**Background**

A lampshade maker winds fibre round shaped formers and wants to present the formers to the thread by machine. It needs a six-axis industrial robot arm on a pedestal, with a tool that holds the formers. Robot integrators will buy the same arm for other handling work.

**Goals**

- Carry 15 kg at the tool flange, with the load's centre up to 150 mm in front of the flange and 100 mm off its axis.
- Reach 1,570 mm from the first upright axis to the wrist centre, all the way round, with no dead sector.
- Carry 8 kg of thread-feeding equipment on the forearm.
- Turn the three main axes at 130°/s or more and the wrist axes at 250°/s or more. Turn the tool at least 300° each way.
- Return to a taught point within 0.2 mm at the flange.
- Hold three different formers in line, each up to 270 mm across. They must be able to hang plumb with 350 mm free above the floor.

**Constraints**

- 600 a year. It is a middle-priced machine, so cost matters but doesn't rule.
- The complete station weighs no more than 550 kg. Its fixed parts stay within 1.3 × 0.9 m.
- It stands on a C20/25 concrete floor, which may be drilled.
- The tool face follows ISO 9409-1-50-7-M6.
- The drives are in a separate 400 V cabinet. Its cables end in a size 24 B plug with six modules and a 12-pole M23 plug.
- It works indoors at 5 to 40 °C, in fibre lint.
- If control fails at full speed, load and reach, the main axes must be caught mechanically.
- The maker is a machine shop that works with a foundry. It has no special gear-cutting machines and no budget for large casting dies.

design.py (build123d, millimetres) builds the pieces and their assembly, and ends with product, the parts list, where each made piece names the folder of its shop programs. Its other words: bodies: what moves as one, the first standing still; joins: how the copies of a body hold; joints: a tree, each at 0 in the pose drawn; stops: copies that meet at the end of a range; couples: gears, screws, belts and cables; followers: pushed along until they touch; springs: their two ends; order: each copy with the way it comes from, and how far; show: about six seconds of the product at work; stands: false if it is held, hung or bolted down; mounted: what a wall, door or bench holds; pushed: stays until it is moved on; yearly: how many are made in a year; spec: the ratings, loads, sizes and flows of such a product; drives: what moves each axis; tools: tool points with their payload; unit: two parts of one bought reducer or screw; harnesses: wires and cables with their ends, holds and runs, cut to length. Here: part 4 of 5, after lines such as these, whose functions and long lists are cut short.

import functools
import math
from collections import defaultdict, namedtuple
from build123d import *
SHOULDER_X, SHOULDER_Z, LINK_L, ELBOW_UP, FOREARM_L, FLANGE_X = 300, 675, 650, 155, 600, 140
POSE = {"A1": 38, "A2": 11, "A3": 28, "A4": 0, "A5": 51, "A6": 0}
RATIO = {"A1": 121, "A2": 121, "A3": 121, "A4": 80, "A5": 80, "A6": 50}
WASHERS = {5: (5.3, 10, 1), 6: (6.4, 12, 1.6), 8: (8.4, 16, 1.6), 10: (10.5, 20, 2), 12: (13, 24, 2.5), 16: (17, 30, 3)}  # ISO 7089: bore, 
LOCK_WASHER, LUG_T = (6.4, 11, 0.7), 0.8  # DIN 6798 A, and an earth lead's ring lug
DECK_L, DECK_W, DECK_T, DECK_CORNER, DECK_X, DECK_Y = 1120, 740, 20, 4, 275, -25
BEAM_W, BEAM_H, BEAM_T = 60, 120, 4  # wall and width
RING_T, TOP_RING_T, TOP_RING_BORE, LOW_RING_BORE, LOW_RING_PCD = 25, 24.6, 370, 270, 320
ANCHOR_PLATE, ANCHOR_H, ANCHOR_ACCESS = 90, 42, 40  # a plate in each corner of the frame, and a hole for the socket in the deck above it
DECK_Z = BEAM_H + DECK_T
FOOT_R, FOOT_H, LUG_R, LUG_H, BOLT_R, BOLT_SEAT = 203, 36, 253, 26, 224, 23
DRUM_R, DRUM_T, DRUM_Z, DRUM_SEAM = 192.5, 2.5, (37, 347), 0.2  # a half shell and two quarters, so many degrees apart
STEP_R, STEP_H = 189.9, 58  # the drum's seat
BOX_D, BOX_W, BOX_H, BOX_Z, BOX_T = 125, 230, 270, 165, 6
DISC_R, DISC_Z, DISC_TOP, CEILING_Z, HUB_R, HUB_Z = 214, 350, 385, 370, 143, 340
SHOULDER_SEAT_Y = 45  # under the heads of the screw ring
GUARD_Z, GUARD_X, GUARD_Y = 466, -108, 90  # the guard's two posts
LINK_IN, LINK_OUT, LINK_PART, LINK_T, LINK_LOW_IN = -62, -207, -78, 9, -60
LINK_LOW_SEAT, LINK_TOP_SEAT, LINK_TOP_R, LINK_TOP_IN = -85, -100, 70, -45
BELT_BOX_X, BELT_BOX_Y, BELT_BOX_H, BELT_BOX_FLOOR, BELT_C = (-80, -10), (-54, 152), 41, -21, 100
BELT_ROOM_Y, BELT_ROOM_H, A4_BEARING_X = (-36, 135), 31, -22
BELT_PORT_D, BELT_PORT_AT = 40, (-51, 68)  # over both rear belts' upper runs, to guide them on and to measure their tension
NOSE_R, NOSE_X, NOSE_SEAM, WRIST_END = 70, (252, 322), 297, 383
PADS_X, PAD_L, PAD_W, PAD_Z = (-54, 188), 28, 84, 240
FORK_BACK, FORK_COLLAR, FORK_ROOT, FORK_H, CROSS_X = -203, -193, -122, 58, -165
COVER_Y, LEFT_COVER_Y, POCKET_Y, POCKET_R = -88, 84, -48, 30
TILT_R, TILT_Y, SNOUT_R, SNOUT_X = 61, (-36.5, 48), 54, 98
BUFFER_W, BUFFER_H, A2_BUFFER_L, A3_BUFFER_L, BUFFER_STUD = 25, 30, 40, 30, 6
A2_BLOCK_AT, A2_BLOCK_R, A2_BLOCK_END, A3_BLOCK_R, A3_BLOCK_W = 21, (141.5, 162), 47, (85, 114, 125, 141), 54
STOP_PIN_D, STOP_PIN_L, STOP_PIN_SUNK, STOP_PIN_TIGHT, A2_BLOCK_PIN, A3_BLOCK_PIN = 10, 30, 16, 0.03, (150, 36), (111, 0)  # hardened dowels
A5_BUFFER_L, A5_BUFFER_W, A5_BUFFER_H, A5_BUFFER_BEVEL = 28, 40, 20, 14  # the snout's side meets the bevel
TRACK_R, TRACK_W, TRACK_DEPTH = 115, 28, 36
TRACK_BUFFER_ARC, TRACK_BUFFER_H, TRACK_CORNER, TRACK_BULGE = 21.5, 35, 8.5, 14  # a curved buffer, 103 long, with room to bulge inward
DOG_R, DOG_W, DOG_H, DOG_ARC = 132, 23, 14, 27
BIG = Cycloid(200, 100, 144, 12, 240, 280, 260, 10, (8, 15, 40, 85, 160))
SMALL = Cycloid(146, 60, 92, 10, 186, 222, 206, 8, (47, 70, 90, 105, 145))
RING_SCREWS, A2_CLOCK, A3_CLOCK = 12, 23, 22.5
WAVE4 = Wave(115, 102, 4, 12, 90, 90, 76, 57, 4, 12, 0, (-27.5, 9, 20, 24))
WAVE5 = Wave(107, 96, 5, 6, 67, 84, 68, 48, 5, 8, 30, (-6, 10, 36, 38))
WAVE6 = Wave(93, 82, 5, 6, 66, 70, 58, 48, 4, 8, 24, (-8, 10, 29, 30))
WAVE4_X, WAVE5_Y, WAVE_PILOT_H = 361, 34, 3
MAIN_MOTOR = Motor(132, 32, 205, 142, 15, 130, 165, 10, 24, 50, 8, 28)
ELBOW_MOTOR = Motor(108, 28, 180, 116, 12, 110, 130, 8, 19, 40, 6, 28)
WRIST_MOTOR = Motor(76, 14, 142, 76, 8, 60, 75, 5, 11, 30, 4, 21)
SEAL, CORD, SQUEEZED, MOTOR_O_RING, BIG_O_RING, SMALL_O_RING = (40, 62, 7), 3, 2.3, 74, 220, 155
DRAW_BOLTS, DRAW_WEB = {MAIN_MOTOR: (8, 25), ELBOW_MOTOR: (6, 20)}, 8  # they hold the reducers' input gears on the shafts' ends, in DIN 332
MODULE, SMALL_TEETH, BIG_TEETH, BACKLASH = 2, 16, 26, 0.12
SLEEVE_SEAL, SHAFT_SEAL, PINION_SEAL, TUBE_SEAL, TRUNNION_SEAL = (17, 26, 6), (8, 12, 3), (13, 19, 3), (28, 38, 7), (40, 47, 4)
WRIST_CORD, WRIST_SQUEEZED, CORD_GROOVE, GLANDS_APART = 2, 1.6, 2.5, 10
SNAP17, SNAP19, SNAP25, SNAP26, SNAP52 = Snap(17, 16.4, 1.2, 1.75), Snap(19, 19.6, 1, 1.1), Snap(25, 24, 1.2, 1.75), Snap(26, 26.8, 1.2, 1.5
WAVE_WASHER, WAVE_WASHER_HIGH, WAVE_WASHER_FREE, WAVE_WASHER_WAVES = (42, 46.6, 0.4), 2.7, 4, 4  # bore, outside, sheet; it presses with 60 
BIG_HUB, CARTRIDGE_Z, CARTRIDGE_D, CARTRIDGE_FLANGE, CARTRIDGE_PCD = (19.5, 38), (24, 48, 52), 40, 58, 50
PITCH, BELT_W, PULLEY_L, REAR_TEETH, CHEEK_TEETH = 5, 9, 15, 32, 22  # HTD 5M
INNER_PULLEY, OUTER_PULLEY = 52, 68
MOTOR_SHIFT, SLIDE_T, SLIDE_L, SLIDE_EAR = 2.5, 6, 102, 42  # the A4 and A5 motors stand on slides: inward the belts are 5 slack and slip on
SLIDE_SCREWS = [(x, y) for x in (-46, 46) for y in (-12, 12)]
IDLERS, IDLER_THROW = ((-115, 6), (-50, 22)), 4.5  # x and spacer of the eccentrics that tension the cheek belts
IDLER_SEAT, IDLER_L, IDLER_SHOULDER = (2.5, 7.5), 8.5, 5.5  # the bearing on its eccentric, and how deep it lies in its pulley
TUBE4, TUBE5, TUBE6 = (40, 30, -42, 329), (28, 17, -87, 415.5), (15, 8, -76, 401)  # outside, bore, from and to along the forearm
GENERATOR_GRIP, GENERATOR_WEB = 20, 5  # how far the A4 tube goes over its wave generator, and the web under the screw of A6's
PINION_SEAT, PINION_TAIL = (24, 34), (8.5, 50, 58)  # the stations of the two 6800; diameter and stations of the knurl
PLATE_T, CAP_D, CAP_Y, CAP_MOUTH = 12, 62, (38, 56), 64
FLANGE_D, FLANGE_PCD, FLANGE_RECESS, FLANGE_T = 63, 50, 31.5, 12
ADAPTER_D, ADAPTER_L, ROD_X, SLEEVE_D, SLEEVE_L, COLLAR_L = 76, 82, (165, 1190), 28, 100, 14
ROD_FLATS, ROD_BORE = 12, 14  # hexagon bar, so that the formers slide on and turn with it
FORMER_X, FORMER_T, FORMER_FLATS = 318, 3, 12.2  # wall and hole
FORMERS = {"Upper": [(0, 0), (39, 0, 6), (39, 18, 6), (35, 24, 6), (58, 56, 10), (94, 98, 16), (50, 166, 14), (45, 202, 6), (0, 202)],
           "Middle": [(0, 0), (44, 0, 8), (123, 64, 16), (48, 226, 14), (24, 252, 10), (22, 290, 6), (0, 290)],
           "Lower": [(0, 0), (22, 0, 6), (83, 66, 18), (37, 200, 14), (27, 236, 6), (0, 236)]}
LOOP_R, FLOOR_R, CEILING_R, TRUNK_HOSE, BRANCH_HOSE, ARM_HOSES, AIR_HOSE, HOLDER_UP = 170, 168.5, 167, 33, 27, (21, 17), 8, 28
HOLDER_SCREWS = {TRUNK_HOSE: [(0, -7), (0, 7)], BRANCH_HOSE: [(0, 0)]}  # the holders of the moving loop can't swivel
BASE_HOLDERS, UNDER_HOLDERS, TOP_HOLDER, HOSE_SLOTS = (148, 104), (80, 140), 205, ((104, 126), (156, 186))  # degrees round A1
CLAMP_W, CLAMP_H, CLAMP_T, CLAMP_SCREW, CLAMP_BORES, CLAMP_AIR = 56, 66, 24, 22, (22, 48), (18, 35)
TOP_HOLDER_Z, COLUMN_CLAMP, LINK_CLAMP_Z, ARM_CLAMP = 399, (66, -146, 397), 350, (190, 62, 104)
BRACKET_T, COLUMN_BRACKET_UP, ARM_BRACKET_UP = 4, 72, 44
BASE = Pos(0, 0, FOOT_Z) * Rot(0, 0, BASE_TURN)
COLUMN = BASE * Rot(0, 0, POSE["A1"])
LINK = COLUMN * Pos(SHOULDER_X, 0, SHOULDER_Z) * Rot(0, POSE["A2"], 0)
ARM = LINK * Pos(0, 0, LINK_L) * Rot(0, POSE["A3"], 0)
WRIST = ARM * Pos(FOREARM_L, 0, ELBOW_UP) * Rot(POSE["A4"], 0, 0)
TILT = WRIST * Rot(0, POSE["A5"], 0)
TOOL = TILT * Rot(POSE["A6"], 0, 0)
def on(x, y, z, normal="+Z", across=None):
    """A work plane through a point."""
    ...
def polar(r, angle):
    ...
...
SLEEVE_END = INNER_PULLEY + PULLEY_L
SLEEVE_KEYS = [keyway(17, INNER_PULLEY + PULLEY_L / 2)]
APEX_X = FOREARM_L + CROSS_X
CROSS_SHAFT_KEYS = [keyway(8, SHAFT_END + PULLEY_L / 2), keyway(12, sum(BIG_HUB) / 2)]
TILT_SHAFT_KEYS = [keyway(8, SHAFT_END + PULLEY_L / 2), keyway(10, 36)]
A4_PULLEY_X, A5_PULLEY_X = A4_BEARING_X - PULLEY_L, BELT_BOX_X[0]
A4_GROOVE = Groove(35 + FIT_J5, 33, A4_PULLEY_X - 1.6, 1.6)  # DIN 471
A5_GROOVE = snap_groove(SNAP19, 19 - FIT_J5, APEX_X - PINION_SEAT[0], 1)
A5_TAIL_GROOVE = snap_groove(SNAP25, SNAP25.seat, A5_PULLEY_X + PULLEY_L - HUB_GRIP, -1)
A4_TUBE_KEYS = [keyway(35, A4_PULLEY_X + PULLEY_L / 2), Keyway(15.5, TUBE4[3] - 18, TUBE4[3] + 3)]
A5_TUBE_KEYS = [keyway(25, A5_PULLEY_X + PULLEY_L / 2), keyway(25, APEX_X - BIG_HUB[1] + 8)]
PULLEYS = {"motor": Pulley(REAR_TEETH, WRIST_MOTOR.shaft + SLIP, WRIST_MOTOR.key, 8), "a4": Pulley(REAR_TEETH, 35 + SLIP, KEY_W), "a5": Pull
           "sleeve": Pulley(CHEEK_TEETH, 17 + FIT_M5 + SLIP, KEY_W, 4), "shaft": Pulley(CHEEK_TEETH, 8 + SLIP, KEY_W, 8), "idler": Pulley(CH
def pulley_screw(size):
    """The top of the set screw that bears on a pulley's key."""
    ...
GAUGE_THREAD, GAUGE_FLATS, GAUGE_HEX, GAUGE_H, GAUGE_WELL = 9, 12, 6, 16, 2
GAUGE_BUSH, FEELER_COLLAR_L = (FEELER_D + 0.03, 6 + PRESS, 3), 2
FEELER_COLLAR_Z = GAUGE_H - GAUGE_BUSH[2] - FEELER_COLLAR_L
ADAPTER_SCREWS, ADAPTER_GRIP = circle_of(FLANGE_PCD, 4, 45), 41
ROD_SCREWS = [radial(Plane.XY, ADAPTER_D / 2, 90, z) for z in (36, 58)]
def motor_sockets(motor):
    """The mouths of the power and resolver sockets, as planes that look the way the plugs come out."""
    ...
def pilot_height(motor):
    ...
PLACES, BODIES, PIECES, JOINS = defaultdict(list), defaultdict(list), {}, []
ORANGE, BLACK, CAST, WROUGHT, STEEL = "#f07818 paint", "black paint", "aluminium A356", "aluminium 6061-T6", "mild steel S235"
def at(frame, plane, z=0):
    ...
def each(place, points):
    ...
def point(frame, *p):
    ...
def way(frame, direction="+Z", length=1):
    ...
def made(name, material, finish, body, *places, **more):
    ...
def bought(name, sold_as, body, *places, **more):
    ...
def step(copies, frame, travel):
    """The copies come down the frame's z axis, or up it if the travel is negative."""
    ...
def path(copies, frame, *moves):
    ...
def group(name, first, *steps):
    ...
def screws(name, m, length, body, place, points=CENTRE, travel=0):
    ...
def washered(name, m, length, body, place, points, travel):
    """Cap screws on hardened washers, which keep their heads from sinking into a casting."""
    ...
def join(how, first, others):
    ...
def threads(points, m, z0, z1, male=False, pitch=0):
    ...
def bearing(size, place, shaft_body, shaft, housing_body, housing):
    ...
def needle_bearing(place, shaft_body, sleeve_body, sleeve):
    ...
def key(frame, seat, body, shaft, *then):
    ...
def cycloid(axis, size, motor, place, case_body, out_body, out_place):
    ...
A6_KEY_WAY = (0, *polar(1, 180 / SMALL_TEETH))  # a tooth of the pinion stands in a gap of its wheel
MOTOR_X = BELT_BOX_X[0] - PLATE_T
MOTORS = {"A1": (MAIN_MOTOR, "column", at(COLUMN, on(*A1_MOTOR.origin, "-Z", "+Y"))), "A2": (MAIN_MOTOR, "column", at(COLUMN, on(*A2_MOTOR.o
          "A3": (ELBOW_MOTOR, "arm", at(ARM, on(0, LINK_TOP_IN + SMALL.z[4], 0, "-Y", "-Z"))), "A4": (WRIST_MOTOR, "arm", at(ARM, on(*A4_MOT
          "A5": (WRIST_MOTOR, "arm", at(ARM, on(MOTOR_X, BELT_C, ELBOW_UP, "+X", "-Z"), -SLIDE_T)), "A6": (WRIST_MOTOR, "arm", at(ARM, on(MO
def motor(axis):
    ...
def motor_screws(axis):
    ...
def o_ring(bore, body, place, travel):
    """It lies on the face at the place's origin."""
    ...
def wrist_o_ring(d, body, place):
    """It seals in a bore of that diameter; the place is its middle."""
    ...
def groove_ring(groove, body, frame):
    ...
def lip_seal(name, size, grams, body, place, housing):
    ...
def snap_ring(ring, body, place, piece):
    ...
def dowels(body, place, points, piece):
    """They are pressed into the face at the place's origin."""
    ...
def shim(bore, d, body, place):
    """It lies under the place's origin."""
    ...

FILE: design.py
def main_motor(axis, housing, gear):
    """The reducer's input gear is bolted to the motor on the bench, and goes in with it."""
    size, body, place = MOTORS[axis]
    (m, length), web = DRAW_BOLTS[size], place * Pos(0, 0, size.shaft_l + DRAW_WEB)
    seal = lip_seal("Lip seal", SEAL, 27, body, place * Pos(0, 0, 14 - SEAL[2]), housing)
    washer = bought(f"Sealing washer M{m}", f"bonded sealing washer for M{m}, steel and nbr", f"{axis} rotor", web, material="steel", finish="zinc steel")
    return [step(seal, place, -100), o_ring(MOTOR_O_RING, body, place * Pos(0, 0, pilot_height(size)), -100),
            group(f"{axis} motor", motor(axis), step(gear, place, 60), step(washer, place, 70), screws(f"Draw bolt M{m}", m, length, f"{axis} rotor", web * Pos(0, 0, 1), travel=100)),
            step([f"@{axis} motor"], place, -200), motor_screws(axis)]


Feeler = namedtuple("Feeler", "name on place cartridge pin collar bush spring")
FEELERS = []


def gauge(axis, body, place):
    """A cartridge, built on the bench and screwed in; then its cap."""
    name, top = f"{axis} feeler", threads(CENTRE, 10, GAUGE_H, GAUGE_HEX + 1.5, True, 1)
    shell = made("Gauge cartridge", "free-cutting steel 11SMnPb30", "blackened steel", body, place, threads=threads(CENTRE, 6, -1.5, -GAUGE_THREAD, True) + top)
    pin = bought("Feeler pin", "hardened pin ISO 8734 3 x 30 with a round end", name, place, material="hardened steel", finish="bright steel")
    collar = join("press", made("Feeler collar", "brass C360", "brass", name, place * Pos(0, 0, FEELER_COLLAR_Z)), pin)
    spring = made("Feeler spring", "spring steel", "bright steel", body, place * Pos(0, 0, GAUGE_WELL))
    bush = join("press", bought("Feeler bush", "sintered bronze bush 3 x 6 x 3", body, place * Pos(0, 0, GAUGE_H - GAUGE_BUSH[2]), material="sintered bronze", finish="bronze"), shell)
    cap = bought("Gauge cap", "protective screw cap M10 x 1", body, place * Pos(0, 0, GAUGE_H - 7), material="PA6", finish="black plastic", threads=threads(CENTRE, 10, 0, 7, pitch=1))
    FEELERS.append(Feeler(name, body, place, shell, pin, collar, bush, spring))
    return [group(name, pin, step(collar, place, 10)), group(f"{axis} gauge", shell, step(spring, place, 20), step(["@" + name], place, 35), step(bush, place, 10)),
            step([f"@{axis} gauge"], place, 15), step(cap, place, 12)]


def notch_pin(body, place, piece):
    return step(join("press", made("Notch pin", "stainless steel 303", "bright steel", body, place), piece), place, 10)


def oil_plugs(m, body, places):
    return [step(bought(f"Oil plug M{m}", f"screw plug DIN908 M{m}x1, steel, with sealing coat", body, place, material="steel", finish=ORANGE, threads=threads(CENTRE, m, 0, -8, True, 1)), place, 20) for place in places]


def stop_pins(body, face, points, piece):
    pins = bought("Stop pin", f"hardened dowel pin ISO 8734 {STOP_PIN_D} x {STOP_PIN_L}", body, *each(face * Pos(0, 0, -STOP_PIN_SUNK), points), material="hardened steel", finish="bright steel")
    return step(join("press", pins, piece), face, 30)


def stop_block(axis, size, length, body, place, face, casting):
    """A block with its buffers, dowelled and screwed to the face of a casting."""
    copy, seats = made(f"{axis} stop block", "steel C45", ORANGE, body, place), [f.plane for f in size.cuts if f.name == "Buffer thread"]
    buffers = [step(bought("Stop buffer" if axis == "A2" else "Short stop buffer", f"polyurethane block buffer {BUFFER_W} x {BUFFER_H} x {length}, 90 Shore A, on a steel plate with an M6 stud", body, at(place, seat),
                           material="polyurethane on steel", finish="black plastic", grams=10 + length, threads=threads(CENTRE, 6, 0, -BUFFER_STUD, True)), at(place, seat), 10) for seat in seats]
    holes, pin = ([tuple((face.inverse() * spot).position)[:2] for spot in each(place, feature(size.cuts, name).points)] for name in ("Screw holes", "Pin hole"))
    return [stop_pins(body, face, pin, casting), group(copy[0] + " with buffer", copy, *buffers), step([f"@{copy[0]} with buffer"], face, 70), screws("Stop block screw", 10, 50, body, face * Pos(0, 0, BUFFER_H), holes)]


def holder(body, place, bore, travel):
    copy = bought(f"Hose holder {bore}", f"hinged hose holder, {bore} bore", body, place, material="PA6-GF30", finish="black plastic")
    return [step(copy, place, travel), screws("Holder screw", 5, 12, body, place * Pos(0, 0, 3.5), HOLDER_SCREWS[bore], travel)]


def clamp(body, place, name="Hose clamp", bores=ARM_HOSES):
    return bought(name, "twin hose clamp {} and {} with a tapped steel base plate".format(*bores), body, place, material="PA6-GF30", finish="black plastic", grams=110,
                  threads=threads([(-CLAMP_SCREW, 0), (CLAMP_SCREW, 0)], 6, 0, 14))


def clamp_screws(name, length, body, place, grip):
    return screws(name, 6, length, body, place * Pos(0, 0, -grip) * Rot(180, 0, 0), [(-CLAMP_SCREW, 0), (CLAMP_SCREW, 0)])


def lock_washer(place, travel, body="base"):
    """Its teeth cut through the paint."""
    return step(bought("Earth lock washer", "serrated lock washer DIN 6798 A 6.4", body, place, material="spring steel", finish="blackened steel"), place, travel)


def drum(name, side, angles):
    """A shell, earthed to the base through its screws."""
    spots = [at(BASE, radial(Plane.XY, DRUM_R, angle, DRUM_SCREW_Z)) for angle in angles]
    return [step(made(name, STEEL, BLACK, "base", BASE), at(BASE, on(0, 0, 0, side)), 260),
            *[move for spot in spots for move in (lock_washer(spot, 25), step(bought("Drum screw", "ISO7380 M6x12", "base", spot * Pos(0, 0, LOCK_WASHER[2]), finish="blackened steel"), spot, 25))]]


def planned(features):
    """The threads that take gauge cartridges."""
    return [{"male": False, "d": 6, "pitch": 1, "from": list(f.plane.origin), "to": list(f.plane.offset(-f.depth).origin)} for f in features if f.name.endswith("gauge")]


def pulley_on(name, body, frame, z, flipped=False):
    return made(name, "aluminium 7075-T6", "aluminium", body, frame * Pos(0, 0, z + PULLEY_L * flipped) * Rot(180 * flipped, 0, 0))


def with_set_screw(copy, body):
    name, number = copy.split("-")
    size = PULLEYS[name.split()[0].lower()]
    spot = at(PLACES[name][int(number) - 1], pulley_screw(size))
    return group(body + " pulley", [copy], step(bought(f"Pulley screw {size.screw}", f"ISO4026 M4x{size.screw}", body, spot), spot, 25))


def belt(name, teeth, centres, body, place):
    length = teeth * PITCH + 2 * centres
    return bought(name, f"timing belt HTD 5M, 9 wide, endless, {length} long", body, place * Pos(0, 0, (PULLEY_L - BELT_W) / 2), material="rubber", finish="black rubber", flexible=True)


# Platform and pedestal: fillet welds
FLOOR, PLATFORM = Location(), Pos(DECK_X, DECK_Y, BEAM_H / 2)
long_beams = made("Long beam", STEEL, BLACK, "base", *[PLATFORM * Rot(0, 0, a) * Pos(0, (BEAM_W - DECK_W) / 2) for a in (0, 180)])
short_beams = join("weld", made("Short beam", STEEL, BLACK, "base", *[PLATFORM * Rot(0, 0, a) * Pos(0, (BEAM_W - DECK_L) / 2) for a in (90, 270)]), long_beams)
cross_beams = join("weld", made("Cross beam", STEEL, BLACK, "base", PLATFORM * Rot(0, 0, 90)), long_beams)
ANCHORED = each(Pos(DECK_X, DECK_Y), ANCHORS)
anchor_plates = made("Anchor plate", STEEL, BLACK, "base", *ANCHORED)
for corner, (x, y) in zip(anchor_plates, ANCHORS):
    join("weld", [corner], [long_beams[y > 0], short_beams[x < 0]])
# The 125 of each anchor that is bonded into the concrete is left out
anchors = bought("Floor anchor", "resin anchor rod M16, 8.8, for C20/25 concrete", "base", *ANCHORED, material="steel", finish="zinc steel", threads=threads(CENTRE, 16, 0, ANCHOR_H, True))
deck = join("weld", made("Deck", STEEL, BLACK, "base", Pos(DECK_X, DECK_Y, BEAM_H)), long_beams + short_beams)
tube = made("Pedestal tube", STEEL, BLACK, "base", Pos(0, 0, DECK_Z))
low_ring = join("weld", made("Pedestal low ring", STEEL, BLACK, "base", Pos(0, 0, DECK_Z)), tube)
top_ring = join("weld", made("Pedestal top ring", STEEL, BLACK, "base", BASE * Pos(0, 0, -TOP_RING_T)), tube)
ORDER = [{"put": long_beams}, step(short_beams + cross_beams, FLOOR, 130), step(anchor_plates, FLOOR, 130), step(deck, FLOOR, 30), step(anchors, FLOOR, 150),
         *[step(bought(name, size, "base", *[spot * Pos(0, 0, z) for spot in ANCHORED]), FLOOR, 130) for name, size, z in (("Foot washer", "ISO7089 M16", DECK_T), ("Anchor nut", "ISO4032 M16", DECK_T + WASHERS[16][2]))],
         step(join("snap", bought("Deck plug", "hole plug 40, polyethylene", "base", *[spot * Pos(0, 0, DECK_Z) for spot in ANCHORED], material="LDPE", finish="black plastic"), deck), FLOOR, 30),
         group("pedestal", tube, step(low_ring, FLOOR, -40), step(top_ring, FLOOR, 40)), step(["@pedestal"], FLOOR, 40),
         screws("Pedestal screw", 16, 45, "base", Pos(0, 0, DECK_Z + RING_T), LOW_RING_HOLES, 450),
         step(join("press", bought("Foot pin", "ISO2338 12x30", "base", *each(BASE * Pos(0, 0, -18), FOOT_PINS)), top_ring), BASE, 40)]

# A1
base = made("Base frame", CAST, ORANGE, "base", BASE)
column = made("Column", CAST, ORANGE, "column", COLUMN, threads=planned(COLUMN_CUTS))
reducer1 = cycloid("A1", BIG, MAIN_MOTOR, at(COLUMN, A1_REDUCER) * Rot(0, 0, 180 / RING_SCREWS), "column", "base", at(BASE, A1_REDUCER))
TRACK, DOG_AT = at(BASE, TRACK_FLOOR), at(COLUMN, A1_SEAT, BIG.z[2] - BIG.z[1])
slug = made("Trailing stop", "alloy steel 42CrMo4", "blackened steel", "trailing stop", TRACK)
dog = made("Stop dog", "alloy steel 42CrMo4", "blackened steel", "column", DOG_AT)
buffers1 = join("glue", bought("Track buffer", f"polyurethane block buffer {TRACK_W} x {TRACK_BUFFER_H} x 103, 95 Shore A", "base", *[at(BASE, pocket) for pocket in TRACK_POCKETS],
                               material="polyurethane", finish="black plastic", grams=120), base)
HOLDERS = [*[BASE * Rot(0, 0, a) * Pos(FLOOR_R, 0, STEP_H) for a in BASE_HOLDERS],
           *[COLUMN * Rot(0, 0, a) * Pos(CEILING_R, 0, CEILING_Z) * Rot(0, 180, 0) for a in UNDER_HOLDERS], COLUMN * Rot(0, 0, TOP_HOLDER) * Pos(LOOP_R, 0, TOP_HOLDER_Z)]
ORDER += [group("column", column, notch_pin("column", at(COLUMN, A2_NOTCH), column), o_ring(BIG_O_RING, "column", at(COLUMN, A1_REDUCER, BIG.z[3]), -70), step(reducer1[:2], COLUMN, -160),
                screws("A1 case screw", 10, 30, "column", at(COLUMN, A1_SEAT, 14), circle_of(BIG.pcd, RING_SCREWS)), stop_pins("column", DOG_AT, DOG_PINS, reducer1[:1]),
                step(dog, DOG_AT, 30), screws("Dog screw", 10, 25, "column", DOG_AT * Pos(0, 0, DOG_H - BIG.m), DOG_SCREWS),
                *holder("column", HOLDERS[2], TRUNK_HOSE, 70), *holder("column", HOLDERS[3], BRANCH_HOSE, 70)),
          group("lower body", base, step(buffers1 + slug, BASE, 45), *holder("base", HOLDERS[0], TRUNK_HOSE, 280), *holder("base", HOLDERS[1], TRUNK_HOSE, 280),
                step(join("press", made("Notch post", "stainless steel 303", "bright steel", "base", at(BASE, A1_NOTCH)), base), BASE, 20),
                step(bought("Drain plug", "magnetic taper plug DIN906 M14x1.5, steel, with sealing coat", "base", at(BASE, DRAIN_PORT, -1), material="steel", finish="zinc steel",
                            threads=threads(CENTRE, 14, 0, -10, True, 1.5)), at(BASE, DRAIN_PORT), 20),
                o_ring(MOTOR_O_RING, "base", at(BASE, feature(BASE_CUTS, "Drain hole").plane), 20), step(["@column"], BASE, 60),
                *washered("A1 output screw", 12, 70, "base", at(BASE, feature(BASE_CUTS, "Output screw faces").plane), circle_of(BIG.out_pcd, RING_SCREWS), 330)),
          step(["@lower body"], BASE, 40),
          *[path(bought(name, size, "base", lug * Pos(BOLT_R, 0, z)), lug, (0, 0, 60), (150, 0, 0)) for lug in [BASE * Rot(0, 0, angle) for angle in LUG_ANGLES]
            for name, size, z in (("Foot washer", "ISO7089 M16", BOLT_SEAT), ("Foot bolt", "ISO4017 M16x50", BOLT_SEAT + WASHERS[16][2]))],
          *main_motor("A1", column, reducer1[2:]), *oil_plugs(10, "column", [at(COLUMN, seat) for seat in OIL_SEATS]), *gauge("A1", "column", at(COLUMN, A1_GAUGE)), *holder("column", HOLDERS[4], BRANCH_HOSE, 70)]

# A2
link = made("Link arm", CAST, ORANGE, "link", LINK, threads=planned(LINK_CUTS))
LEFTWARD = at(COLUMN, SHOULDER)
reducer2 = cycloid("A2", BIG, MAIN_MOTOR, at(COLUMN, A2_REDUCER), "column", "link", at(LINK, LINK_LOW))
LINK_CLAMP = at(LINK, on(0, LINK_OUT + LINK_T, LINK_CLAMP_Z, "+Y"))
ORDER += [o_ring(BIG_O_RING, "column", at(COLUMN, A2_REDUCER, BIG.z[3]), -70), step(reducer2[:2], LEFTWARD, -130),
          *washered("A2 case screw", 10, 80, "column", at(COLUMN, SHOULDER, SHOULDER_SEAT_Y), circle_of(BIG.pcd, RING_SCREWS, A2_CLOCK), 140),
          *main_motor("A2", column, reducer2[2:]),
          *[move for angle, way_on in A2_BUFFERS for move in stop_block("A2", A2_BLOCK, A2_BUFFER_L, "column", at(COLUMN, A2_SEAT, BUFFER_H * (way_on < 0)) * Rot(0, 0, angle + way_on * A2_BLOCK_AT) * Rot(180 * (way_on < 0), 0, 0),
                                                                        at(COLUMN, A2_SEAT), column)],
          group("link arm", link, *gauge("A2", "link", at(LINK, A2_GAUGE)), notch_pin("link", at(LINK, A3_NOTCH), link)),
          step(["@link arm"], LEFTWARD, -60), *washered("Output screw", 12, 50, "link", at(LINK, feature(LINK_CUTS, "Shoulder screw faces").plane), circle_of(BIG.out_pcd, RING_SCREWS), 180)]

# A3
arm = made("Arm housing", CAST, ORANGE, "arm", ARM, threads=planned(ARM_CUTS))
reducer3 = cycloid("A3", SMALL, ELBOW_MOTOR, at(ARM, ELBOW, LINK_TOP_IN) * Rot(0, 0, -A3_CLOCK), "arm", "link", at(LINK, LINK_TOP))
ELBOW_FACE, ELBOW_FLANGE_AT = at(ARM, on(0, 0, 0, "-Y")), at(ARM, ELBOW, LINK_TOP_IN + SMALL.z[2])
elbow_flange = made("Elbow motor flange", WROUGHT, ORANGE, "arm", ELBOW_FLANGE_AT)
ORDER += [group("arm", arm, step(reducer3[:2], LEFTWARD, 220), o_ring(SMALL_O_RING, "arm", at(ARM, ELBOW, LINK_TOP_IN + SMALL.z[3]), 100),
                step(elbow_flange, LEFTWARD, 120), screws("A3 case screw", 8, 55, "arm", at(ARM, feature(ARM_CUTS, "A3 screw faces").plane), A3_SCREWS, 130),
                *stop_block("A3", A3_BLOCK, A3_BUFFER_L, "arm", ELBOW_FACE * Rot(0, 0, A3_BLOCK_AT), ELBOW_FACE, arm), *gauge("A3", "arm", at(ARM, A3_GAUGE))),
          step(["@arm"], LEFTWARD, 60), *washered("A3 output screw", 10, 70, "link", at(LINK, feature(LINK_CUTS, "Elbow screw faces").plane), circle_of(SMALL.out_pcd, RING_SCREWS), 100),
          *oil_plugs(8, "arm", [at(ELBOW_FLANGE_AT, port, -1) for port in ELBOW_PORTS]), *main_motor("A3", elbow_flange, reducer3[2:])]

# The wrist's shafts and gears
ALONG = at(ARM, FOREARM)
ALONG5, ALONG6 = at(ARM, on(0, 0, ELBOW_UP, "+X", "+Z")), at(ARM, on(0, 0, ELBOW_UP, "+X", A6_KEY_WAY))
APEX5, APEX6 = (frame * Pos(0, 0, APEX_X) * Rot(180, 0, 0) for frame in (ALONG5, ALONG6))
CROSS, ACROSS = at(WRIST, on(CROSS_X, 0, 0, "+Y")), at(WRIST, on(0, 0, 0, "+Y"))
CROSS_RIGHT, ACROSS_RIGHT, OUTWARD = CROSS * Rot(180, 0, 0), ACROSS * Rot(180, 0, 0), at(TILT, on(0, 0, 0, "+X"))
INPUT6 = OUTWARD * Rot(0, 0, 180 / SMALL_TEETH - POSE["A5"])
housing = made("Wrist housing", WROUGHT, ORANGE, "arm", ALONG * Pos(0, 0, NOSE_X[1]))
a4_notch = notch_pin("arm", at(PLACES["Wrist housing"][0], A4_NOTCH), housing)
FORK_FLANGE_AT = at(WRIST, on(FORK_BACK - FORK_FLANGE_T, 0, 0, "+X"))
fork_flange = made("Fork flange", "aluminium 7075-T6", ORANGE, "fork", FORK_FLANGE_AT, threads=planned(FORK_FLANGE.holes))
fork = made("Fork", CAST, ORANGE, "fork", WRIST, threads=planned(FORK_CUTS))
tilt = made("Tilting body", CAST, ORANGE, "tilt", TILT, threads=planned(TILT_CUTS))
plate = made("Motor plate", WROUGHT, ORANGE, "arm", at(ARM, ARM_BACK))
GEAR_STEEL, SHAFT_STEEL = "case-hardening steel 16MnCr5", "alloy steel 42CrMo4"
tube4 = made("A4 drive tube", SHAFT_STEEL, "bright steel", "A4 tube", ALONG)
tube5 = made("A5 drive tube", SHAFT_STEEL, "bright steel", "A5 tube", ALONG5)
tube6 = made("A6 drive tube", SHAFT_STEEL, "bright steel", "A6 rotor", ALONG6)
tube_gear = join("press", made("Bevel tube gear", GEAR_STEEL, "bright steel", "A5 tube", APEX5), tube5)
pinion = join("press", made("Bevel pinion", GEAR_STEEL, "bright steel", "A6 rotor", APEX6), tube6)
cross_shaft = made("Cross shaft", GEAR_STEEL, "bright steel", "A5 cross shaft", CROSS)
wheel = join("press", made("Bevel wheel", GEAR_STEEL, "bright steel", "A5 cross shaft", CROSS), cross_shaft)
tilt_shaft = made("Tilt shaft", GEAR_STEEL, "bright steel", "A5 input", ACROSS)


def wave(axis, size, frame, rating, grams, places, bodies):
    sold_as = f"strain wave reducer {axis}, {'hollow ' if size is WAVE4 else ''}unit {frame}, {RATIO[axis]} to 1, {rating} N m, with crossed roller output bearing"
    look = {"material": "alloy steel", "finish": "bright steel"}
    tapped = threads(circle_of(size.out_pcd, size.out_screws), size.out_m, size.z[3], size.z[3] - 2.2 * size.out_m)
    return (bought(f"{axis} reducer housing", sold_as, bodies[0], places[0], grams=grams[0], **look) + bought(f"{axis} reducer output", sold_as, bodies[1], places[1], grams=grams[1], threads=tapped, **look)
            + bought(f"{axis} wave generator", sold_as, bodies[2], places[2], grams=grams[2], **look))


def cartridge(name, frame, turn, body, holder_body, gear="Bevel sleeve"):
    """A bevel gear in its two bearings, built on the bench. The seal goes in before the outer bearing, over a fitting sleeve that covers the keyway."""
    shell = made("Bearing cartridge", "steel C45", "blackened steel", holder_body, frame)
    sleeve = made(gear, GEAR_STEEL, "bright steel", body, turn)
    inner, outer = (bearing("6903", frame * Pos(0, 0, z), body, sleeve, holder_body, shell) for z in (CARTRIDGE_Z[0], CARTRIDGE_Z[2] - 7))
    seal = lip_seal("Sleeve seal", SLEEVE_SEAL, 4, holder_body, frame * Pos(0, 0, CARTRIDGE_Z[2] - 8) * Rot(180, 0, 0), shell)
    return shell, sleeve, group(name, shell, groove_ring(CARTRIDGE_GROOVE, holder_body, frame), step(inner, frame, -15), step(shim(17, 24, body, frame * Pos(0, 0, CARTRIDGE_Z[0])), frame, -10),
                                step(sleeve, frame, -50), step(seal, frame, 35), step(outer, frame, 30), key(turn, SLEEVE_KEYS[0], body, sleeve))


def idler(name, x, spacer):
    """A toothed pulley that runs inside a cheek belt, on an eccentric that its screw clamps. Each ring of its bearing lies between a shoulder and a snap ring."""
    floor = at(WRIST, on(x, POCKET_Y, 0, "-Y"))
    seat = floor * Pos(0, 0, spacer)
    eccentric = made("Idler eccentric", "free-cutting steel 11SMnPb30", "blackened steel", "fork", seat)
    roller = made("Idler pulley", "free-cutting steel 11SMnPb30", "blackened steel", name, seat * Pos(0, 0, IDLER_SEAT[1] + IDLER_SHOULDER) * Rot(180, 0, 0))  # steel keeps its fit when warm
    rings = [step(snap_ring(ring, body, seat * Pos(0, 0, IDLER_SEAT[0] - ring.t), piece), seat, -15) for ring, body, piece in ((SNAP26, name, roller), (SNAP17, "fork", eccentric))]
    sleeve = bought(f"Idler spacer {spacer}", f"steel spacer sleeve 5.3 x 15 x {spacer}", "fork", floor * Pos(0, IDLER_THROW), material="steel", finish="zinc steel")
    length = 5 * round(spacer / 5) + 20
    return [group(name, roller, step(bearing("6803", seat * Pos(0, 0, IDLER_SEAT[0]), "fork", eccentric, name, roller), seat, -15), rings[0], step(eccentric, seat, 15), rings[1]),
            step(sleeve, floor, 40), step(["@" + name], floor, 40), screws(f"Idler screw {length}", 5, length, "fork", seat * Pos(0, IDLER_THROW, IDLER_L))]


def cartridge_screws(body, frame):
    return screws("Cartridge screw", 4, 12, body, frame * Pos(0, 0, CARTRIDGE_Z[2]), CARTRIDGE_SCREWS, 70)


WAVE4_AT, WAVE5_AT, WAVE6_AT = ALONG * Pos(0, 0, WAVE4_X), at(TILT, on(0, WAVE5_Y, 0, "+Y")), at(TILT, SNOUT)
reducer4 = wave("A4", WAVE4, 25, 63, (1430, 420, 260), (WAVE4_AT, at(WRIST, on(WAVE4_X - FOREARM_L, 0, 0, "+X")), WAVE4_AT), ("arm", "fork", "A4 tube"))
reducer5 = wave("A5", WAVE5, 25, 63, (950, 400, 200), (WAVE5_AT * Rot(0, 0, 30), ACROSS * Pos(0, 0, WAVE5_Y), ACROSS * Pos(0, 0, WAVE5_Y)), ("tilt", "fork", "A5 input"))
reducer6 = wave("A6", WAVE6, 20, 25, (620, 260, 190), (WAVE6_AT * Rot(0, 0, 30), at(TOOL, SNOUT) * Rot(0, 0, 22.5), INPUT6 * Pos(0, 0, SNOUT_X)), ("tilt", "flange", "A6 input"))
join("press", tube4, reducer4[2:])
join("press", tilt_shaft, reducer5[2:])
_, cross_sleeve, cross_group = cartridge("cross cartridge", CROSS_RIGHT, CROSS_RIGHT, "A6 cross sleeve", "fork")
trunnion, tilt_sleeve, trunnion_group = cartridge("trunnion", ACROSS_RIGHT, ACROSS_RIGHT, "A6 tilt sleeve", "fork")
_, input_sleeve, input_group = cartridge("A6 cartridge", OUTWARD, INPUT6, "A6 input", "tilt", "Bevel input shaft")
cap = made("Bearing cap", WROUGHT, "black anodised aluminium", "fork", CROSS)
bearing_plate = made("Bearing plate", "steel C45", "blackened steel", "tilt", ACROSS)
FLANGE_AT, LEFT_COVER_AT, COVER_AT = at(TOOL, on(FLANGE_X - FLANGE_T, 0, 0, "+X")), at(WRIST, FORK_FAR), at(WRIST, FORK_RIGHT, GASKET_T)
flange = made("Tool flange", "stainless steel 303", "bright steel", "flange", FLANGE_AT)
sleeve_pulleys = pulley_on("Sleeve pulley", "A6 cross sleeve", CROSS_RIGHT, INNER_PULLEY) + pulley_on("Sleeve pulley", "A6 tilt sleeve", ACROSS_RIGHT, INNER_PULLEY, flipped=True)
shaft_pulleys = pulley_on("Shaft pulley", "A5 cross shaft", CROSS_RIGHT, OUTER_PULLEY) + pulley_on("Shaft pulley", "A5 input", ACROSS_RIGHT, OUTER_PULLEY, flipped=True)
belt6, belt5 = (belt("Cheek belt", CHEEK_TEETH, -CROSS_X, "fork", CROSS_RIGHT * Pos(0, 0, z)) for z in (INNER_PULLEY, OUTER_PULLEY))
ORDER += [
    group("A4 tube", tube4, step(bearing("6807", ALONG * Pos(0, 0, A4_BEARING_X), "A4 tube", tube4, "arm", []), ALONG, -30), key(ALONG, A4_TUBE_KEYS[0], "A4 tube", tube4)),

    group("A5 tube", tube5, *[step(bearing("6800", APEX6 * Pos(0, 0, PINION_SEAT[0] + z), "A6 rotor", pinion, "A5 tube", tube5), ALONG, 20) for z in (5, 0)],
          step(snap_ring(SNAP19, "A5 tube", ALONG5 * Pos(0, 0, A5_GROOVE.z), tube5), ALONG, 10),
          step(lip_seal("Pinion seal", PINION_SEAL, 1, "A5 tube", ALONG5 * Pos(0, 0, TUBE5[3] - PINION_SEAL[2]), tube5), ALONG, 10), key(ALONG5, A5_TUBE_KEYS[0], "A5 tube", tube5)),
    group("fork flange", fork_flange, step(lip_seal("Tube seal", TUBE_SEAL, 8, "fork", FORK_FLANGE_AT * Pos(0, 0, TUBE_SEAL_Z[0]), fork_flange), ALONG, -15),
          step(bearing("6805", APEX5 * Pos(0, 0, BIG_HUB[1]), "A5 tube", tube5, "fork", fork_flange), ALONG, 15), dowels("fork", FORK_FLANGE_AT * Pos(0, 0, FORK_FLANGE_T), FORK_PIN, fork_flange),
          *[step(wrist_o_ring(gland.d + WRIST_CORD, "fork", at(FORK_FLANGE_AT, gland.plane, -WRIST_SQUEEZED / 2)), ALONG, -15) for gland in OUTPUT4_GLANDS]),
    group("cross shaft", cross_shaft, key(CROSS, CROSS_SHAFT_KEYS[1], "A5 cross shaft", cross_shaft), step(wheel, CROSS, 30), step(shim(12, 18, "A5 cross shaft", CROSS * Pos(0, 0, CAP_Y[0])), CROSS, 15),
          step(bearing("6001", CROSS * Pos(0, 0, CAP_Y[0]), "A5 cross shaft", cross_shaft, "fork", cap), CROSS, 15)),
    cross_group, trunnion_group, input_group, group("cap", cap, groove_ring(CAP_GROOVE, "fork", CROSS)),
    # The trunnion is a push fit in its bearing, so that it can be drawn
    group("tilting body", tilt, notch_pin("tilt", at(TILT, A5_NOTCH), tilt), step(bearing("6808", ACROSS * Pos(0, 0, TRUNNION_Y), "fork", trunnion, "tilt", tilt), ACROSS, 100),
          step(snap_ring(SNAP52, "tilt", ACROSS * Pos(0, 0, TRUNNION_GROOVE.z), tilt), ACROSS, 100), step(lip_seal("Trunnion seal", TRUNNION_SEAL, 3, "tilt", ACROSS * Pos(0, 0, TILT_Y[0]), tilt), ACROSS, -30),
          step(["@A6 cartridge"], OUTWARD, 100), cartridge_screws("tilt", OUTWARD),
          step(reducer6[2:], OUTWARD, 60), screws("Generator screw", 5, 16, "A6 input", INPUT6 * Pos(0, 0, SLEEVE_END + GENERATOR_WEB), travel=60),
          step(wrist_o_ring(WAVE6.spigot, "tilt", at(TILT, SNOUT, WAVE6.z[0] - WRIST_SQUEEZED / 2)), OUTWARD, 40),
          step(reducer6[:2], OUTWARD, 60), step(made("Snout ring", WROUGHT, ORANGE, "tilt", WAVE6_AT), OUTWARD, 40), screws("Snout screw", 5, 25, "tilt", WAVE6_AT * Pos(0, 0, 16), SNOUT_SCREWS),
          step(flange, OUTWARD, 20), screws("Flange screw", 4, 12, "flange", FLANGE_AT * Pos(0, 0, FLANGE_T - 6), circle_of(WAVE6.out_pcd, WAVE6.out_screws, 22.5))),
    group("bearing plate", bearing_plate, groove_ring(THRUST_GROOVE, "tilt", ACROSS), step(bearing("6900", ACROSS * Pos(0, 0, THRUST_Y), "A5 input", tilt_shaft, "tilt", bearing_plate), ACROSS, 15),
          step(wrist_o_ring(WAVE5.pilot, "tilt", ACROSS * Pos(0, 0, WAVE5_BACK - WRIST_SQUEEZED / 2)), ACROSS, 10)),
    group("tilt shaft", tilt_shaft, step(["@bearing plate"], ACROSS, 30), key(ACROSS, TILT_SHAFT_KEYS[1], "A5 input", tilt_shaft)), group("A5 reducer", reducer5, step(["@tilt shaft"], ACROSS, -30)),
    group("wrist", housing, a4_notch, dowels("arm", at(ARM, ARM_NOSE) * Rot(180, 0, 0), [(x, -y) for x, y in WRIST_PIN], housing),
          step(reducer4, ALONG, 90), screws("Wrist screw", 4, 16, "arm", WAVE4_AT * Pos(0, 0, WAVE4.z[1]), circle_of(WAVE4.pcd, WAVE4.screws)),
          step(["@A4 tube"], ALONG, -30), step(["@fork flange"], ALONG, 20), step(made("Bearing retainer", STEEL, "blackened steel", "fork", FORK_FLANGE_AT * Pos(0, 0, FORK_FLANGE_T)), ALONG, 20),
          screws("A4 output screw", 4, 20, "fork", FORK_FLANGE_AT * Pos(0, 0, FORK_FLANGE_T + RETAINER_T), OUTPUT4_SCREWS), *gauge("A4", "fork", at(WRIST, A4_GAUGE)),
          step(["@A5 tube"], ALONG, -480), key(ALONG5, A5_TUBE_KEYS[1], "A5 tube", tube5, (0, 0, 30)), step(tube_gear, ALONG, 30), step(pinion, ALONG, 50), step(tube6, ALONG, -500),
          group("fork", fork, step(wrist_o_ring(76, "fork", at(WRIST, FORK_REAR, -3 - WRIST_SQUEEZED / 2)), ALONG, -10), *gauge("A5", "fork", at(WRIST, A5_GAUGE))), step(["@fork"], ALONG, 60),
          *[path(bought(name, size, "fork", *each(at(WRIST, on(FORK_COLLAR + x, 0, 0, "+X")), row), finish=ORANGE), WRIST, (22, 0, 0), (0, 0, out))
            for name, size, x in (("Washer M6", "ISO7089 M6", 0), ("Fork screw", "ISO4762 M6x20", WASHERS[6][2])) for row, out in ((FORK_SCREWS[:4], 30), (FORK_SCREWS[4:], -30))],
          step(["@cross cartridge"], CROSS_RIGHT, 80), cartridge_screws("fork", CROSS_RIGHT), step(["@cross shaft"], CROSS, 170), step(["@cap"], CROSS, 40),
          step(join("snap", bought("Circlip", "bore circlip DIN 472 64 x 2, groove 67 x 2.15", "fork", CROSS * Pos(0, 0, CAP_Y[1]), material="spring steel", finish="blackened steel"), fork), CROSS, 20),
          *[path(join("glue", bought("A5 buffer", f"bevelled polyurethane block buffer {A5_BUFFER_L} x {A5_BUFFER_W} x {A5_BUFFER_H}, 95 Shore A", "fork", at(WRIST, seat),
                                     material="polyurethane", finish="black plastic"), fork), at(WRIST, seat), (15, 0, 15)) for seat in A5_BUFFERS],
          step(["@tilting body"], ALONG, 140), step(["@trunnion"], ACROSS_RIGHT, 80), cartridge_screws("fork", ACROSS_RIGHT),
          step(["@A5 reducer"], ACROSS, 170), screws("A5 case screw", 5, 20, "tilt", WAVE5_AT * Pos(0, 0, WAVE5.z[1]), WAVE5_SCREWS, 60),
          group("left cover", made("Left cheek cover", WROUGHT, ORANGE, "fork", LEFT_COVER_AT), step(wrist_o_ring(WAVE5.pilot, "fork", LEFT_COVER_AT * Pos(0, 0, WAVE_PILOT_H + WRIST_SQUEEZED / 2)), ACROSS, -10)),
          dowels("fork", LEFT_COVER_AT, LEFT_PINS, fork), step(["@left cover"], ACROSS, 20),
          screws("Wrist screw", 4, 16, "fork", LEFT_COVER_AT * Pos(0, 0, LEFT_COVER_T - 5.5), LEFT_SCREWS),
          screws("A5 output screw", 5, 16, "fork", LEFT_COVER_AT * Pos(0, 0, LEFT_COVER_T - 5), circle_of(WAVE5.out_pcd, WAVE5.out_screws)),
          *[step(copies, frame, 40) for frame, inner, outer, sleeve in ((CROSS_RIGHT, "A5 cross shaft", "A6 cross sleeve", cross_sleeve), (ACROSS_RIGHT, "A5 input", "A6 tilt sleeve", tilt_sleeve))
            for copies in (needle_bearing(frame * Pos(0, 0, INNER_PULLEY + 1), inner, outer, sleeve), lip_seal("Shaft seal", SHAFT_SEAL, 0.5, outer, frame * Pos(0, 0, SLEEVE_END - 0.5) * Rot(180, 0, 0), sleeve))],
          *map(with_set_screw, sleeve_pulleys, ("A6 cross sleeve", "A6 tilt sleeve")),
          step(["@A6 cross sleeve pulley"], ACROSS_RIGHT, 40), step(belt6, ACROSS_RIGHT, 40), step(["@A6 tilt sleeve pulley"], ACROSS_RIGHT, 40), *idler("A6 idler", *IDLERS[0]),
          key(CROSS, CROSS_SHAFT_KEYS[0], "A5 cross shaft", cross_shaft, (0, 0, -20)), key(ACROSS, TILT_SHAFT_KEYS[0], "A5 input", tilt_shaft, (0, 0, -20)),
          *map(with_set_screw, shaft_pulleys, ("A5 cross shaft", "A5 input")),
          step(["@A5 cross shaft pulley"], ACROSS_RIGHT, 25), step(belt5, ACROSS_RIGHT, 25), step(["@A5 input pulley"], ACROSS_RIGHT, 25), *idler("A5 idler", *IDLERS[1]),
          step(made("Cheek gasket", "rubber NBR", "black rubber", "fork", at(WRIST, FORK_RIGHT)), ACROSS_RIGHT, 20), step(made("Belt cover", WROUGHT, ORANGE, "fork", COVER_AT), ACROSS_RIGHT, 20),
          screws("Wrist screw", 4, 16, "fork", COVER_AT * Pos(0, 0, COVER_T - 6), COVER_SCREWS),
          *oil_plugs(8, "fork", [at(WRIST, FORK_PORT)]), *oil_plugs(8, "tilt", [at(TILT, port) for port in TILT_PORTS]))]

# The wrist goes into the arm, and gets its belts and motors
rotors = {axis: motor(axis) for axis in ("A4", "A5", "A6")}
pulleys4 = pulley_on("Motor pulley", "A4 rotor", MOTORS["A4"][2], PLATE_T + SLIDE_T) + pulley_on("A4 pulley", "A4 tube", ALONG, A4_PULLEY_X)
pulleys5 = pulley_on("Motor pulley", "A5 rotor", MOTORS["A5"][2], PLATE_T + SLIDE_T) + pulley_on("A5 pulley", "A5 tube", ALONG5, A5_PULLEY_X, flipped=True)
rear4, rear5 = (belt("Rear belt", REAR_TEETH, BELT_C, "arm", ALONG * Pos(0, 0, x)) for x in (A4_PULLEY_X, A5_PULLEY_X))
PULLEY_PORT, BELT_PORT = (at(ARM, feature(ARM_CUTS, name).plane) for name in ("Pulley port", "Belt port"))


def sliding_motor(axis, pulley_copy, seat):
    """A motor with its slide and its pulley, built on the bench. It is levered outward until the belt has its tension, and then clamped."""
    flange_back = MOTORS[axis][2] * Pos(0, 0, -WRIST_MOTOR.t) * Rot(180, 0, 0)
    return [with_set_screw(pulley_copy, f"{axis} rotor"),
            group(f"{axis} motor", rotors[axis], step(made("Motor slide", STEEL, "blackened steel", "arm", seat), seat, -40),
                  *washered("Slide motor screw", 5, 14, "arm", flange_back, circle_of(WRIST_MOTOR.pcd, 4, 45), WRIST_MOTOR.length + 30), step([f"@{axis} rotor pulley"], seat, -30)),
            step([f"@{axis} motor"], seat, 40),
            *[{"put": move["put"], "path": [way(seat, (0, 0, move["travel"])), way(ARM, (0, 0, 100))]} for move in washered("Slide screw", 5, 16, "arm", seat * Pos(0, 0, SLIDE_T), SLIDE_SCREWS, 22)]]


ORDER += [step(["@wrist"], ALONG, 430),
          *[path(bought(name, size, "arm", spot * Pos(WRIST_PCD / 2, 0, WRIST_SCREW_X - x) * Rot(180, 0, 0), finish="blackened steel"), spot, (0, 0, -61), (40, 0, 0))
            for spot in [ALONG * Rot(0, 0, a) for a in (0, 90, 180, 270)] for name, size, x in (("Washer M8", "ISO7089 M8", 0), ("Nose screw", "ISO4762 M8x60", WASHERS[8][2]))],
          *sliding_motor("A4", pulleys4[0], at(ARM, A4_MOTOR)), step(rear4, ALONG, -80), step(pulleys4[1:], ALONG, -80),
          step(join("snap", bought("Shaft circlip", "shaft circlip DIN 471 35 x 1.5, groove 33 x 1.6", "A4 tube", ALONG * Pos(0, 0, A4_GROOVE.z), material="spring steel", finish="blackened steel"), tube4), ALONG, -60),
          # The A5 tube's rear bearing is pressed onto the pulley's hub on the bench, and slides on with it.
          group("A5 tube pulley", pulleys5[1:], step(bearing("6807", ALONG * Pos(0, 0, TUBE5[2]), "A5 tube", pulleys5[1:], "arm", []), ALONG, -15)), step(["@A5 tube pulley"], ALONG, -30),
          step(snap_ring(SNAP25, "A5 tube", ALONG5 * Pos(0, 0, A5_TAIL_GROOVE.z + A5_TAIL_GROOVE.w - SNAP25.t), tube5), ALONG, -10), step(rear5, ALONG, -30),
          dowels("arm", at(ARM, ARM_BACK), PLATE_PINS, arm), step(plate, ALONG, -20), screws("Plate screw", 5, 16, "arm", at(ARM, ARM_BACK, PLATE_T - 5.5), PLATE_SCREWS),
          *sliding_motor("A5", pulleys5[0], at(ARM, on(MOTOR_X, BELT_C, ELBOW_UP, "-X"))),
          step(bought("Wave washer", f"wave spring washer for bearing 6807, 46.6 x 42 x 0.4, {WAVE_WASHER_FREE} high when free, 60 N", "arm", ALONG * Pos(0, 0, MOTOR_X + pilot_height(WRIST_MOTOR)),
                      material="spring steel", finish="blackened steel", flexible=True), ALONG, -20),
          step(rotors["A6"], ALONG, -40), motor_screws("A6"),
          *[step(join("snap", bought(name, f"hole plug {d}, polyethylene", "arm", port, material="LDPE", finish="black plastic"), arm), port, 25)
            for name, d, port in (("Hole plug", 32, PULLEY_PORT), ("Belt port plug", BELT_PORT_D, BELT_PORT))],
          step(bought("Pad stud", "ISO4026 M8x30", "arm", *each(ARM * Pos(0, 0, PAD_Z + 14), feature(ARM_CUTS, "Load pad threads").points)), ARM, 30)]

# Box, board, sockets and the hoses' brackets
BOX_AT = at(BASE, BOX)
PANEL_AT, BOARD = at(BOX_AT, PANEL), BOX_AT * Pos(*BOARD_AT)
COLUMN_BRACKET = at(COLUMN, on(*COLUMN_CLAMP, "+Z", "+Y"))
COLUMN_CLAMP_AT = at(COLUMN * Pos(*COLUMN_CLAMP), on(0, -BRACKET_T, COLUMN_BRACKET_UP, "-Y", "-Z"))
ARM_CLAMPS = [at(ARM, on(ARM_CLAMP[0], side * (ARM_CLAMP[1] + BRACKET_T), ARM_CLAMP[2] - ARM_BRACKET_UP, normal, "-Z")) for side, normal in ((-1, "-Y"), (1, "+Y"))]
GUARD = COLUMN * Pos(0, 0, GUARD_Z) * Rot(0, 0, 180)
AIR_PLATE = GUARD * bent(GUARD_T, *GUARD_BENDS[0]) * Pos(*AIR_PLATE_AT, GUARD_T)
AIR_BLOCK = AIR_PLATE * bent(AIR_PLATE_T, *AIR_PLATE_BENDS[0]) * Pos(AIR_BLOCK_AT, 0, AIR_PLATE_T)
SOCKET = {"material": "brass", "finish": "nickel"}
BOX_EARTH, BONDS, ON_LUG = BOX_AT * Pos(*EARTH_AT), each(BOX_AT * Pos(0, 0, BOX_T), BOND_SCREWS), Pos(0, 0, LOCK_WASHER[2] + LUG_T)
LID_EARTH = BOX_AT * Pos(-80, -30, BOX_D) * Rot(0, 180, 0)
LINK_LUGS = {"base": at(BASE, LINK_BOND), "link": at(LINK, LINK_EARTH)}
lid = made("Box lid", "aluminium 5052-H32", BLACK, "base", BOX_AT * Pos(0, 0, BOX_D))
connector_box = made("Connector box", CAST, BLACK, "base", BOX_AT)
entry = bought("Cable entry plate", "split cable entry plate IP65 with gasket, twelve slit grommets and four M4 brass inserts", "base", BOX_AT, material="PA6-GF30", finish="black plastic", grams=90,
               threads=threads(ENTRY_SCREWS, 4, 0, 2 - ENTRY_T))
ORDER += [group("box", connector_box, step(entry, BOX_AT, -20), screws("Socket screw", 4, 12, "base", BOX_AT * Pos(0, 0, BOX_T), ENTRY_SCREWS, 150)),
          step(["@box"], BOX_AT, 30), screws("Bracket screw", 6, 16, "base", BOX_AT * Pos(0, 0, BOX_T), BOX_SCREWS, 150),
          step(made("Resolver board", "FR4", "green", "base", BOARD), BOX_AT, 120), screws("Board screw", 3, 8, "base", BOARD * Pos(0, 0, BOARD_T), BOARD_HOLES, 130),
          *[lock_washer(spot, 130) for spot in (BOX_EARTH, *BONDS)], screws("Earth screw", 6, 10, "base", BOX_EARTH * ON_LUG, travel=130),
          screws("Base earth screw", 6, 20, "base", BOX_AT * Pos(0, 0, BOX_T) * ON_LUG, BOND_SCREWS, 150),
          *[move for body, spot in LINK_LUGS.items() for move in (lock_washer(spot, 130, body), screws("Link earth screw", 6, 12, body, spot * ON_LUG, travel=130))],
          step(bought("Motor socket", "heavy-duty bulkhead housing size 24 B with six cage-clamp modules of 6 pins, 16 A 500 V", "base", PANEL_AT * Pos(POWER_AT, 0), material="aluminium", finish="grey paint", grams=320), PANEL_AT, 30),
          screws("Socket screw", 4, 12, "base", PANEL_AT * Pos(0, 0, 4), POWER_SCREWS, 45),
          step(bought("Data socket", "M23 panel socket, 12 pins, M20 x 1.5", "base", PANEL_AT * Pos(DATA_AT, 0), grams=55, threads=threads(CENTRE, 20, 0, -10, True, 1.5), **SOCKET)
               + bought("Probe socket", "M12 panel socket, 4 pins, M16 x 1.5", "base", PANEL_AT * Pos(PROBE_AT, 0), grams=25, threads=threads(CENTRE, 16, 0, -10, True, 1.5), **SOCKET), PANEL_AT, 20),
          group("column clamp", made("Column hose bracket", STEEL, BLACK, "column", COLUMN_BRACKET), step(clamp("column", COLUMN_CLAMP_AT), COLUMN_CLAMP_AT, 50), clamp_screws("Clamp screw with thread lock", 12, "column", COLUMN_CLAMP_AT, BRACKET_T)),
          step(["@column clamp"], COLUMN, 40), screws("Clamp screw with thread lock", 6, 12, "column", COLUMN * Pos(*COLUMN_CLAMP) * Pos(0, 0, BRACKET_T), COLUMN_BRACKET_HOLES, 90),
          group("arm clamps", made("Arm hose bracket", STEEL, BLACK, "arm", at(ARM, on(ARM_CLAMP[0], -ARM_CLAMP[1] - BRACKET_T, ARM_CLAMP[2] - 2.5 * BRACKET_T, "+Y", "+Z"))),
                *[move for spot in ARM_CLAMPS for move in (step(clamp("arm", spot), spot, 20), clamp_screws("Clamp screw with thread lock", 12, "arm", spot, BRACKET_T))]),
          path(["@arm clamps"], ARM, (0, 0, -60), (260, 0, 0), (0, -300, 0)), screws("Clamp screw with thread lock", 6, 12, "arm", at(ARM, feature(ARM_CUTS, "Bracket threads").plane, BRACKET_T), feature(ARM_CUTS, "Bracket threads").points, 90),
          # The cable set comes from the bench with its plugs on and the link's clamp shut round it. It is drawn into the link by that clamp, and laid into the open holders before guard and drums go on.
          step(clamp("link", LINK_CLAMP, "Link hose clamp", ARM_HOSES[::-1]), LINK, 400), clamp_screws("Link clamp screw", 20, "link", LINK_CLAMP, LINK_T),
          group("guard", made("Cable guard", "aluminium 5052-H32", ORANGE, "column", GUARD), step(made("Air plate", STEEL, "zinc steel", "column", AIR_PLATE), AIR_PLATE, 20),
                screws("Air plate screw", 6, 20, "column", AIR_PLATE * Pos(0, 0, AIR_PLATE_T), AIR_PLATE_HOLES, 130),
                step(bought("Lock nut", "ISO7040 M6", "column", *each(AIR_PLATE * Pos(0, 0, -GUARD_T) * Rot(180, 0, 0), AIR_PLATE_HOLES)), AIR_PLATE, -20),
                step(bought("Air manifold", "air manifold block with four push-in fittings for 8 mm hose", "column", AIR_BLOCK, material="aluminium", finish="aluminium", grams=160, threads=threads([(-20, 0), (20, 0)], 6, 0, 12)), AIR_BLOCK, 30),
                screws("Clamp screw with thread lock", 6, 12, "column", AIR_BLOCK * Pos(0, 0, -AIR_PLATE_T) * Rot(180, 0, 0), [(-20, 0), (20, 0)])),
          step(["@guard"], at(COLUMN, on(0, 0, 0, "-X")), 120), screws("Bracket screw", 6, 16, "column", at(COLUMN, feature(COLUMN_CUTS, "Guard threads").plane, GUARD_T), feature(COLUMN_CUTS, "Guard threads").points),
          *drum("Left drum", "+Y", REAR_SCREWS[:2]), *drum("Right drum", "-Y", REAR_SCREWS[2:]), *drum("Front drum", "+X", FRONT_SCREWS),
          step(made("Lid gasket", "foam", "black rubber", "base", at(BOX_AT, GASKET_FACE.plane)), BOX_AT, 20),
          group("lid", lid, step(join("weld", bought("Lid earth stud", "weld stud ISO 13918 PT M6 x 12, AlMg3", "base", LID_EARTH, material="aluminium", finish="aluminium", threads=threads(CENTRE, 6, 0, 12, True)), lid), LID_EARTH, 10),
                lock_washer(LID_EARTH, 20), step(bought("Lock nut", "ISO7040 M6", "base", LID_EARTH * ON_LUG), LID_EARTH, 20)),
          step(["@lid"], BOX_AT, 20), screws("Lid screw", 5, 12, "base", BOX_AT * Pos(0, 0, BOX_D + LID_T), LID_SCREWS)]

# The winding tool
SPINDLE = at(TOOL, on(0, 0, 0, "+X"))
ADAPTER_AT = SPINDLE * Pos(0, 0, FLANGE_X)
rod = made("Rod", "stainless steel 304", "bright steel", "flange", SPINDLE * Pos(0, 0, ROD_X[0]))
FORMERS_X = [FORMER_X + sum(profile[-1][1] for profile in list(FORMERS.values())[:k]) for k in range(4)]


def set_collar(name, x):
    spot = at(SPINDLE, radial(Plane.XY, ROD_FLATS / 2 + 8, 90, x + 7))
    return [step(made(name, WROUGHT, "aluminium", "flange", SPINDLE * Pos(0, 0, x)), SPINDLE, ROD_X[1] - x + 10), step(bought("Collar screw", "ISO4026 M6x8", "flange", spot), spot, 15)]

ORDER += [step(join("press", bought("Tool pin", "ISO2338 6x12", "flange", *each(ADAPTER_AT * Pos(0, 0, -6), FLANGE_PIN)), flange), SPINDLE, 20),
          step(made("Tool adapter", "stainless steel 303", "bright steel", "flange", ADAPTER_AT), SPINDLE, 20), screws("Adapter screw", 6, 50, "flange", ADAPTER_AT * Pos(0, 0, ADAPTER_GRIP), ADAPTER_SCREWS, 100),
          group("formers", rod, *set_collar("Rod collar", FORMER_X - COLLAR_L),
                *[step(made(f"{name} former", "HDPE", "white plastic", "flange", SPINDLE * Pos(0, 0, x)), SPINDLE, ROD_X[1] - x + 10) for name, x in zip(FORMERS, FORMERS_X)], *set_collar("Rod sleeve", FORMERS_X[3])),
          step(["@formers"], SPINDLE, 70), *[step(bought("Rod screw", "ISO4026 M10x30", "flange", spot), spot, 40) for spot in [at(ADAPTER_AT, plane, -2) for plane in ROD_SCREWS]]]


# Wiring. The drives and the stop circuit stand in the cabinet, which is left out: an emergency stop cuts the phases and the brakes' 24 V, and the brakes close.
#   phases U, V, W   400 V from one inverter a motor; 6 A on A1 and A2, 3.5 A on A3, 1.5 A on A4 to A6, peaks three times that; motor socket, one module and cable a motor
#   brakes           24 V, 0.7 A on A1 to A3, 0.4 A on A4 to A6, from the cabinet's brake output, in the motors' cables
#   board            24 V, 0.5 A, through the data socket, which also carries RS-422 both ways; the board makes 12 V and 3.3 V
#   resolvers        excited from 12 V by the board, which reads them and the windings' sensors through one cable a motor
#   zeroing probe    12 V and two inputs, through the probe socket
#   screens          each motor cable's on the screen clamp of its module, each resolver cable's on the board's earthed edge; at the motors on the plugs' shells
#   earth            socket frame to box and to base, base to lid and to link arm; the drums by serrated washers, the pedestal by its bare seat, column and arm by their motors' earth cores

DATA_PINS, PROBE_PINS = ["+24V", "GND", "TX_P", "TX_N", "RX_N", "RX_P"], ["+12V", "PROBE_A", "GND", "PROBE_B"]
AMPS = {1: (6, 0.7), 2: (6, 0.7), 3: (3.5, 0.7), 4: (1.5, 0.4), 5: (1.5, 0.4), 6: (1.5, 0.4)}


def resolver_pins(k):
    return ["EXC_P", "EXC_N", f"SIN{k}_P", f"SIN{k}_N", f"COS{k}_P", f"COS{k}_N", f"TEMP{k}", "GND", "SCREEN"]


def end(copy, by, frame, out="+Z", row="+X", **more):
    return {"on": copy, "by": by, "at": point(frame), "out": way(frame, out), "row": way(frame, row), **more}


def hold(frame, p, along, by=None):
    return {"at": point(frame, *p), "along": way(frame, along), **({"by": by} if by else {})}


def via(frame, *points):
    return [point(frame, *p) for p in points]


def round_a1(frame, *spots):
    return via(frame, *[(*polar(LOOP_R, angle), z) for angle, z in spots])


def motor_ends(k):
    size, _, place = MOTORS[f"A{k}"]
    plug, (power, signal) = "M17" if size is WRIST_MOTOR else "M23", (at(place, mouth) for mouth in motor_sockets(size))
    return {f"module{k}": end("Motor socket-1", "spring", PANEL_AT * Pos(POWER_AT + MODULE_PITCH * (k - 3.5), 0, -14), "-Z", "+Y", pitch=4),
            f"channel{k}": {"board": "Resolver board-1", "ref": f"J{k}", "keyed": "axis number on plug and board, stepped lengths"},
            **{f"{name}{k}": end(f"A{k} motor stator-1", f"{plug} {pins}", mouth, keyed="axis number on a sleeve behind the plug")
               for name, pins, mouth in (("motor", 7, power), ("resolver", 9, signal))}}
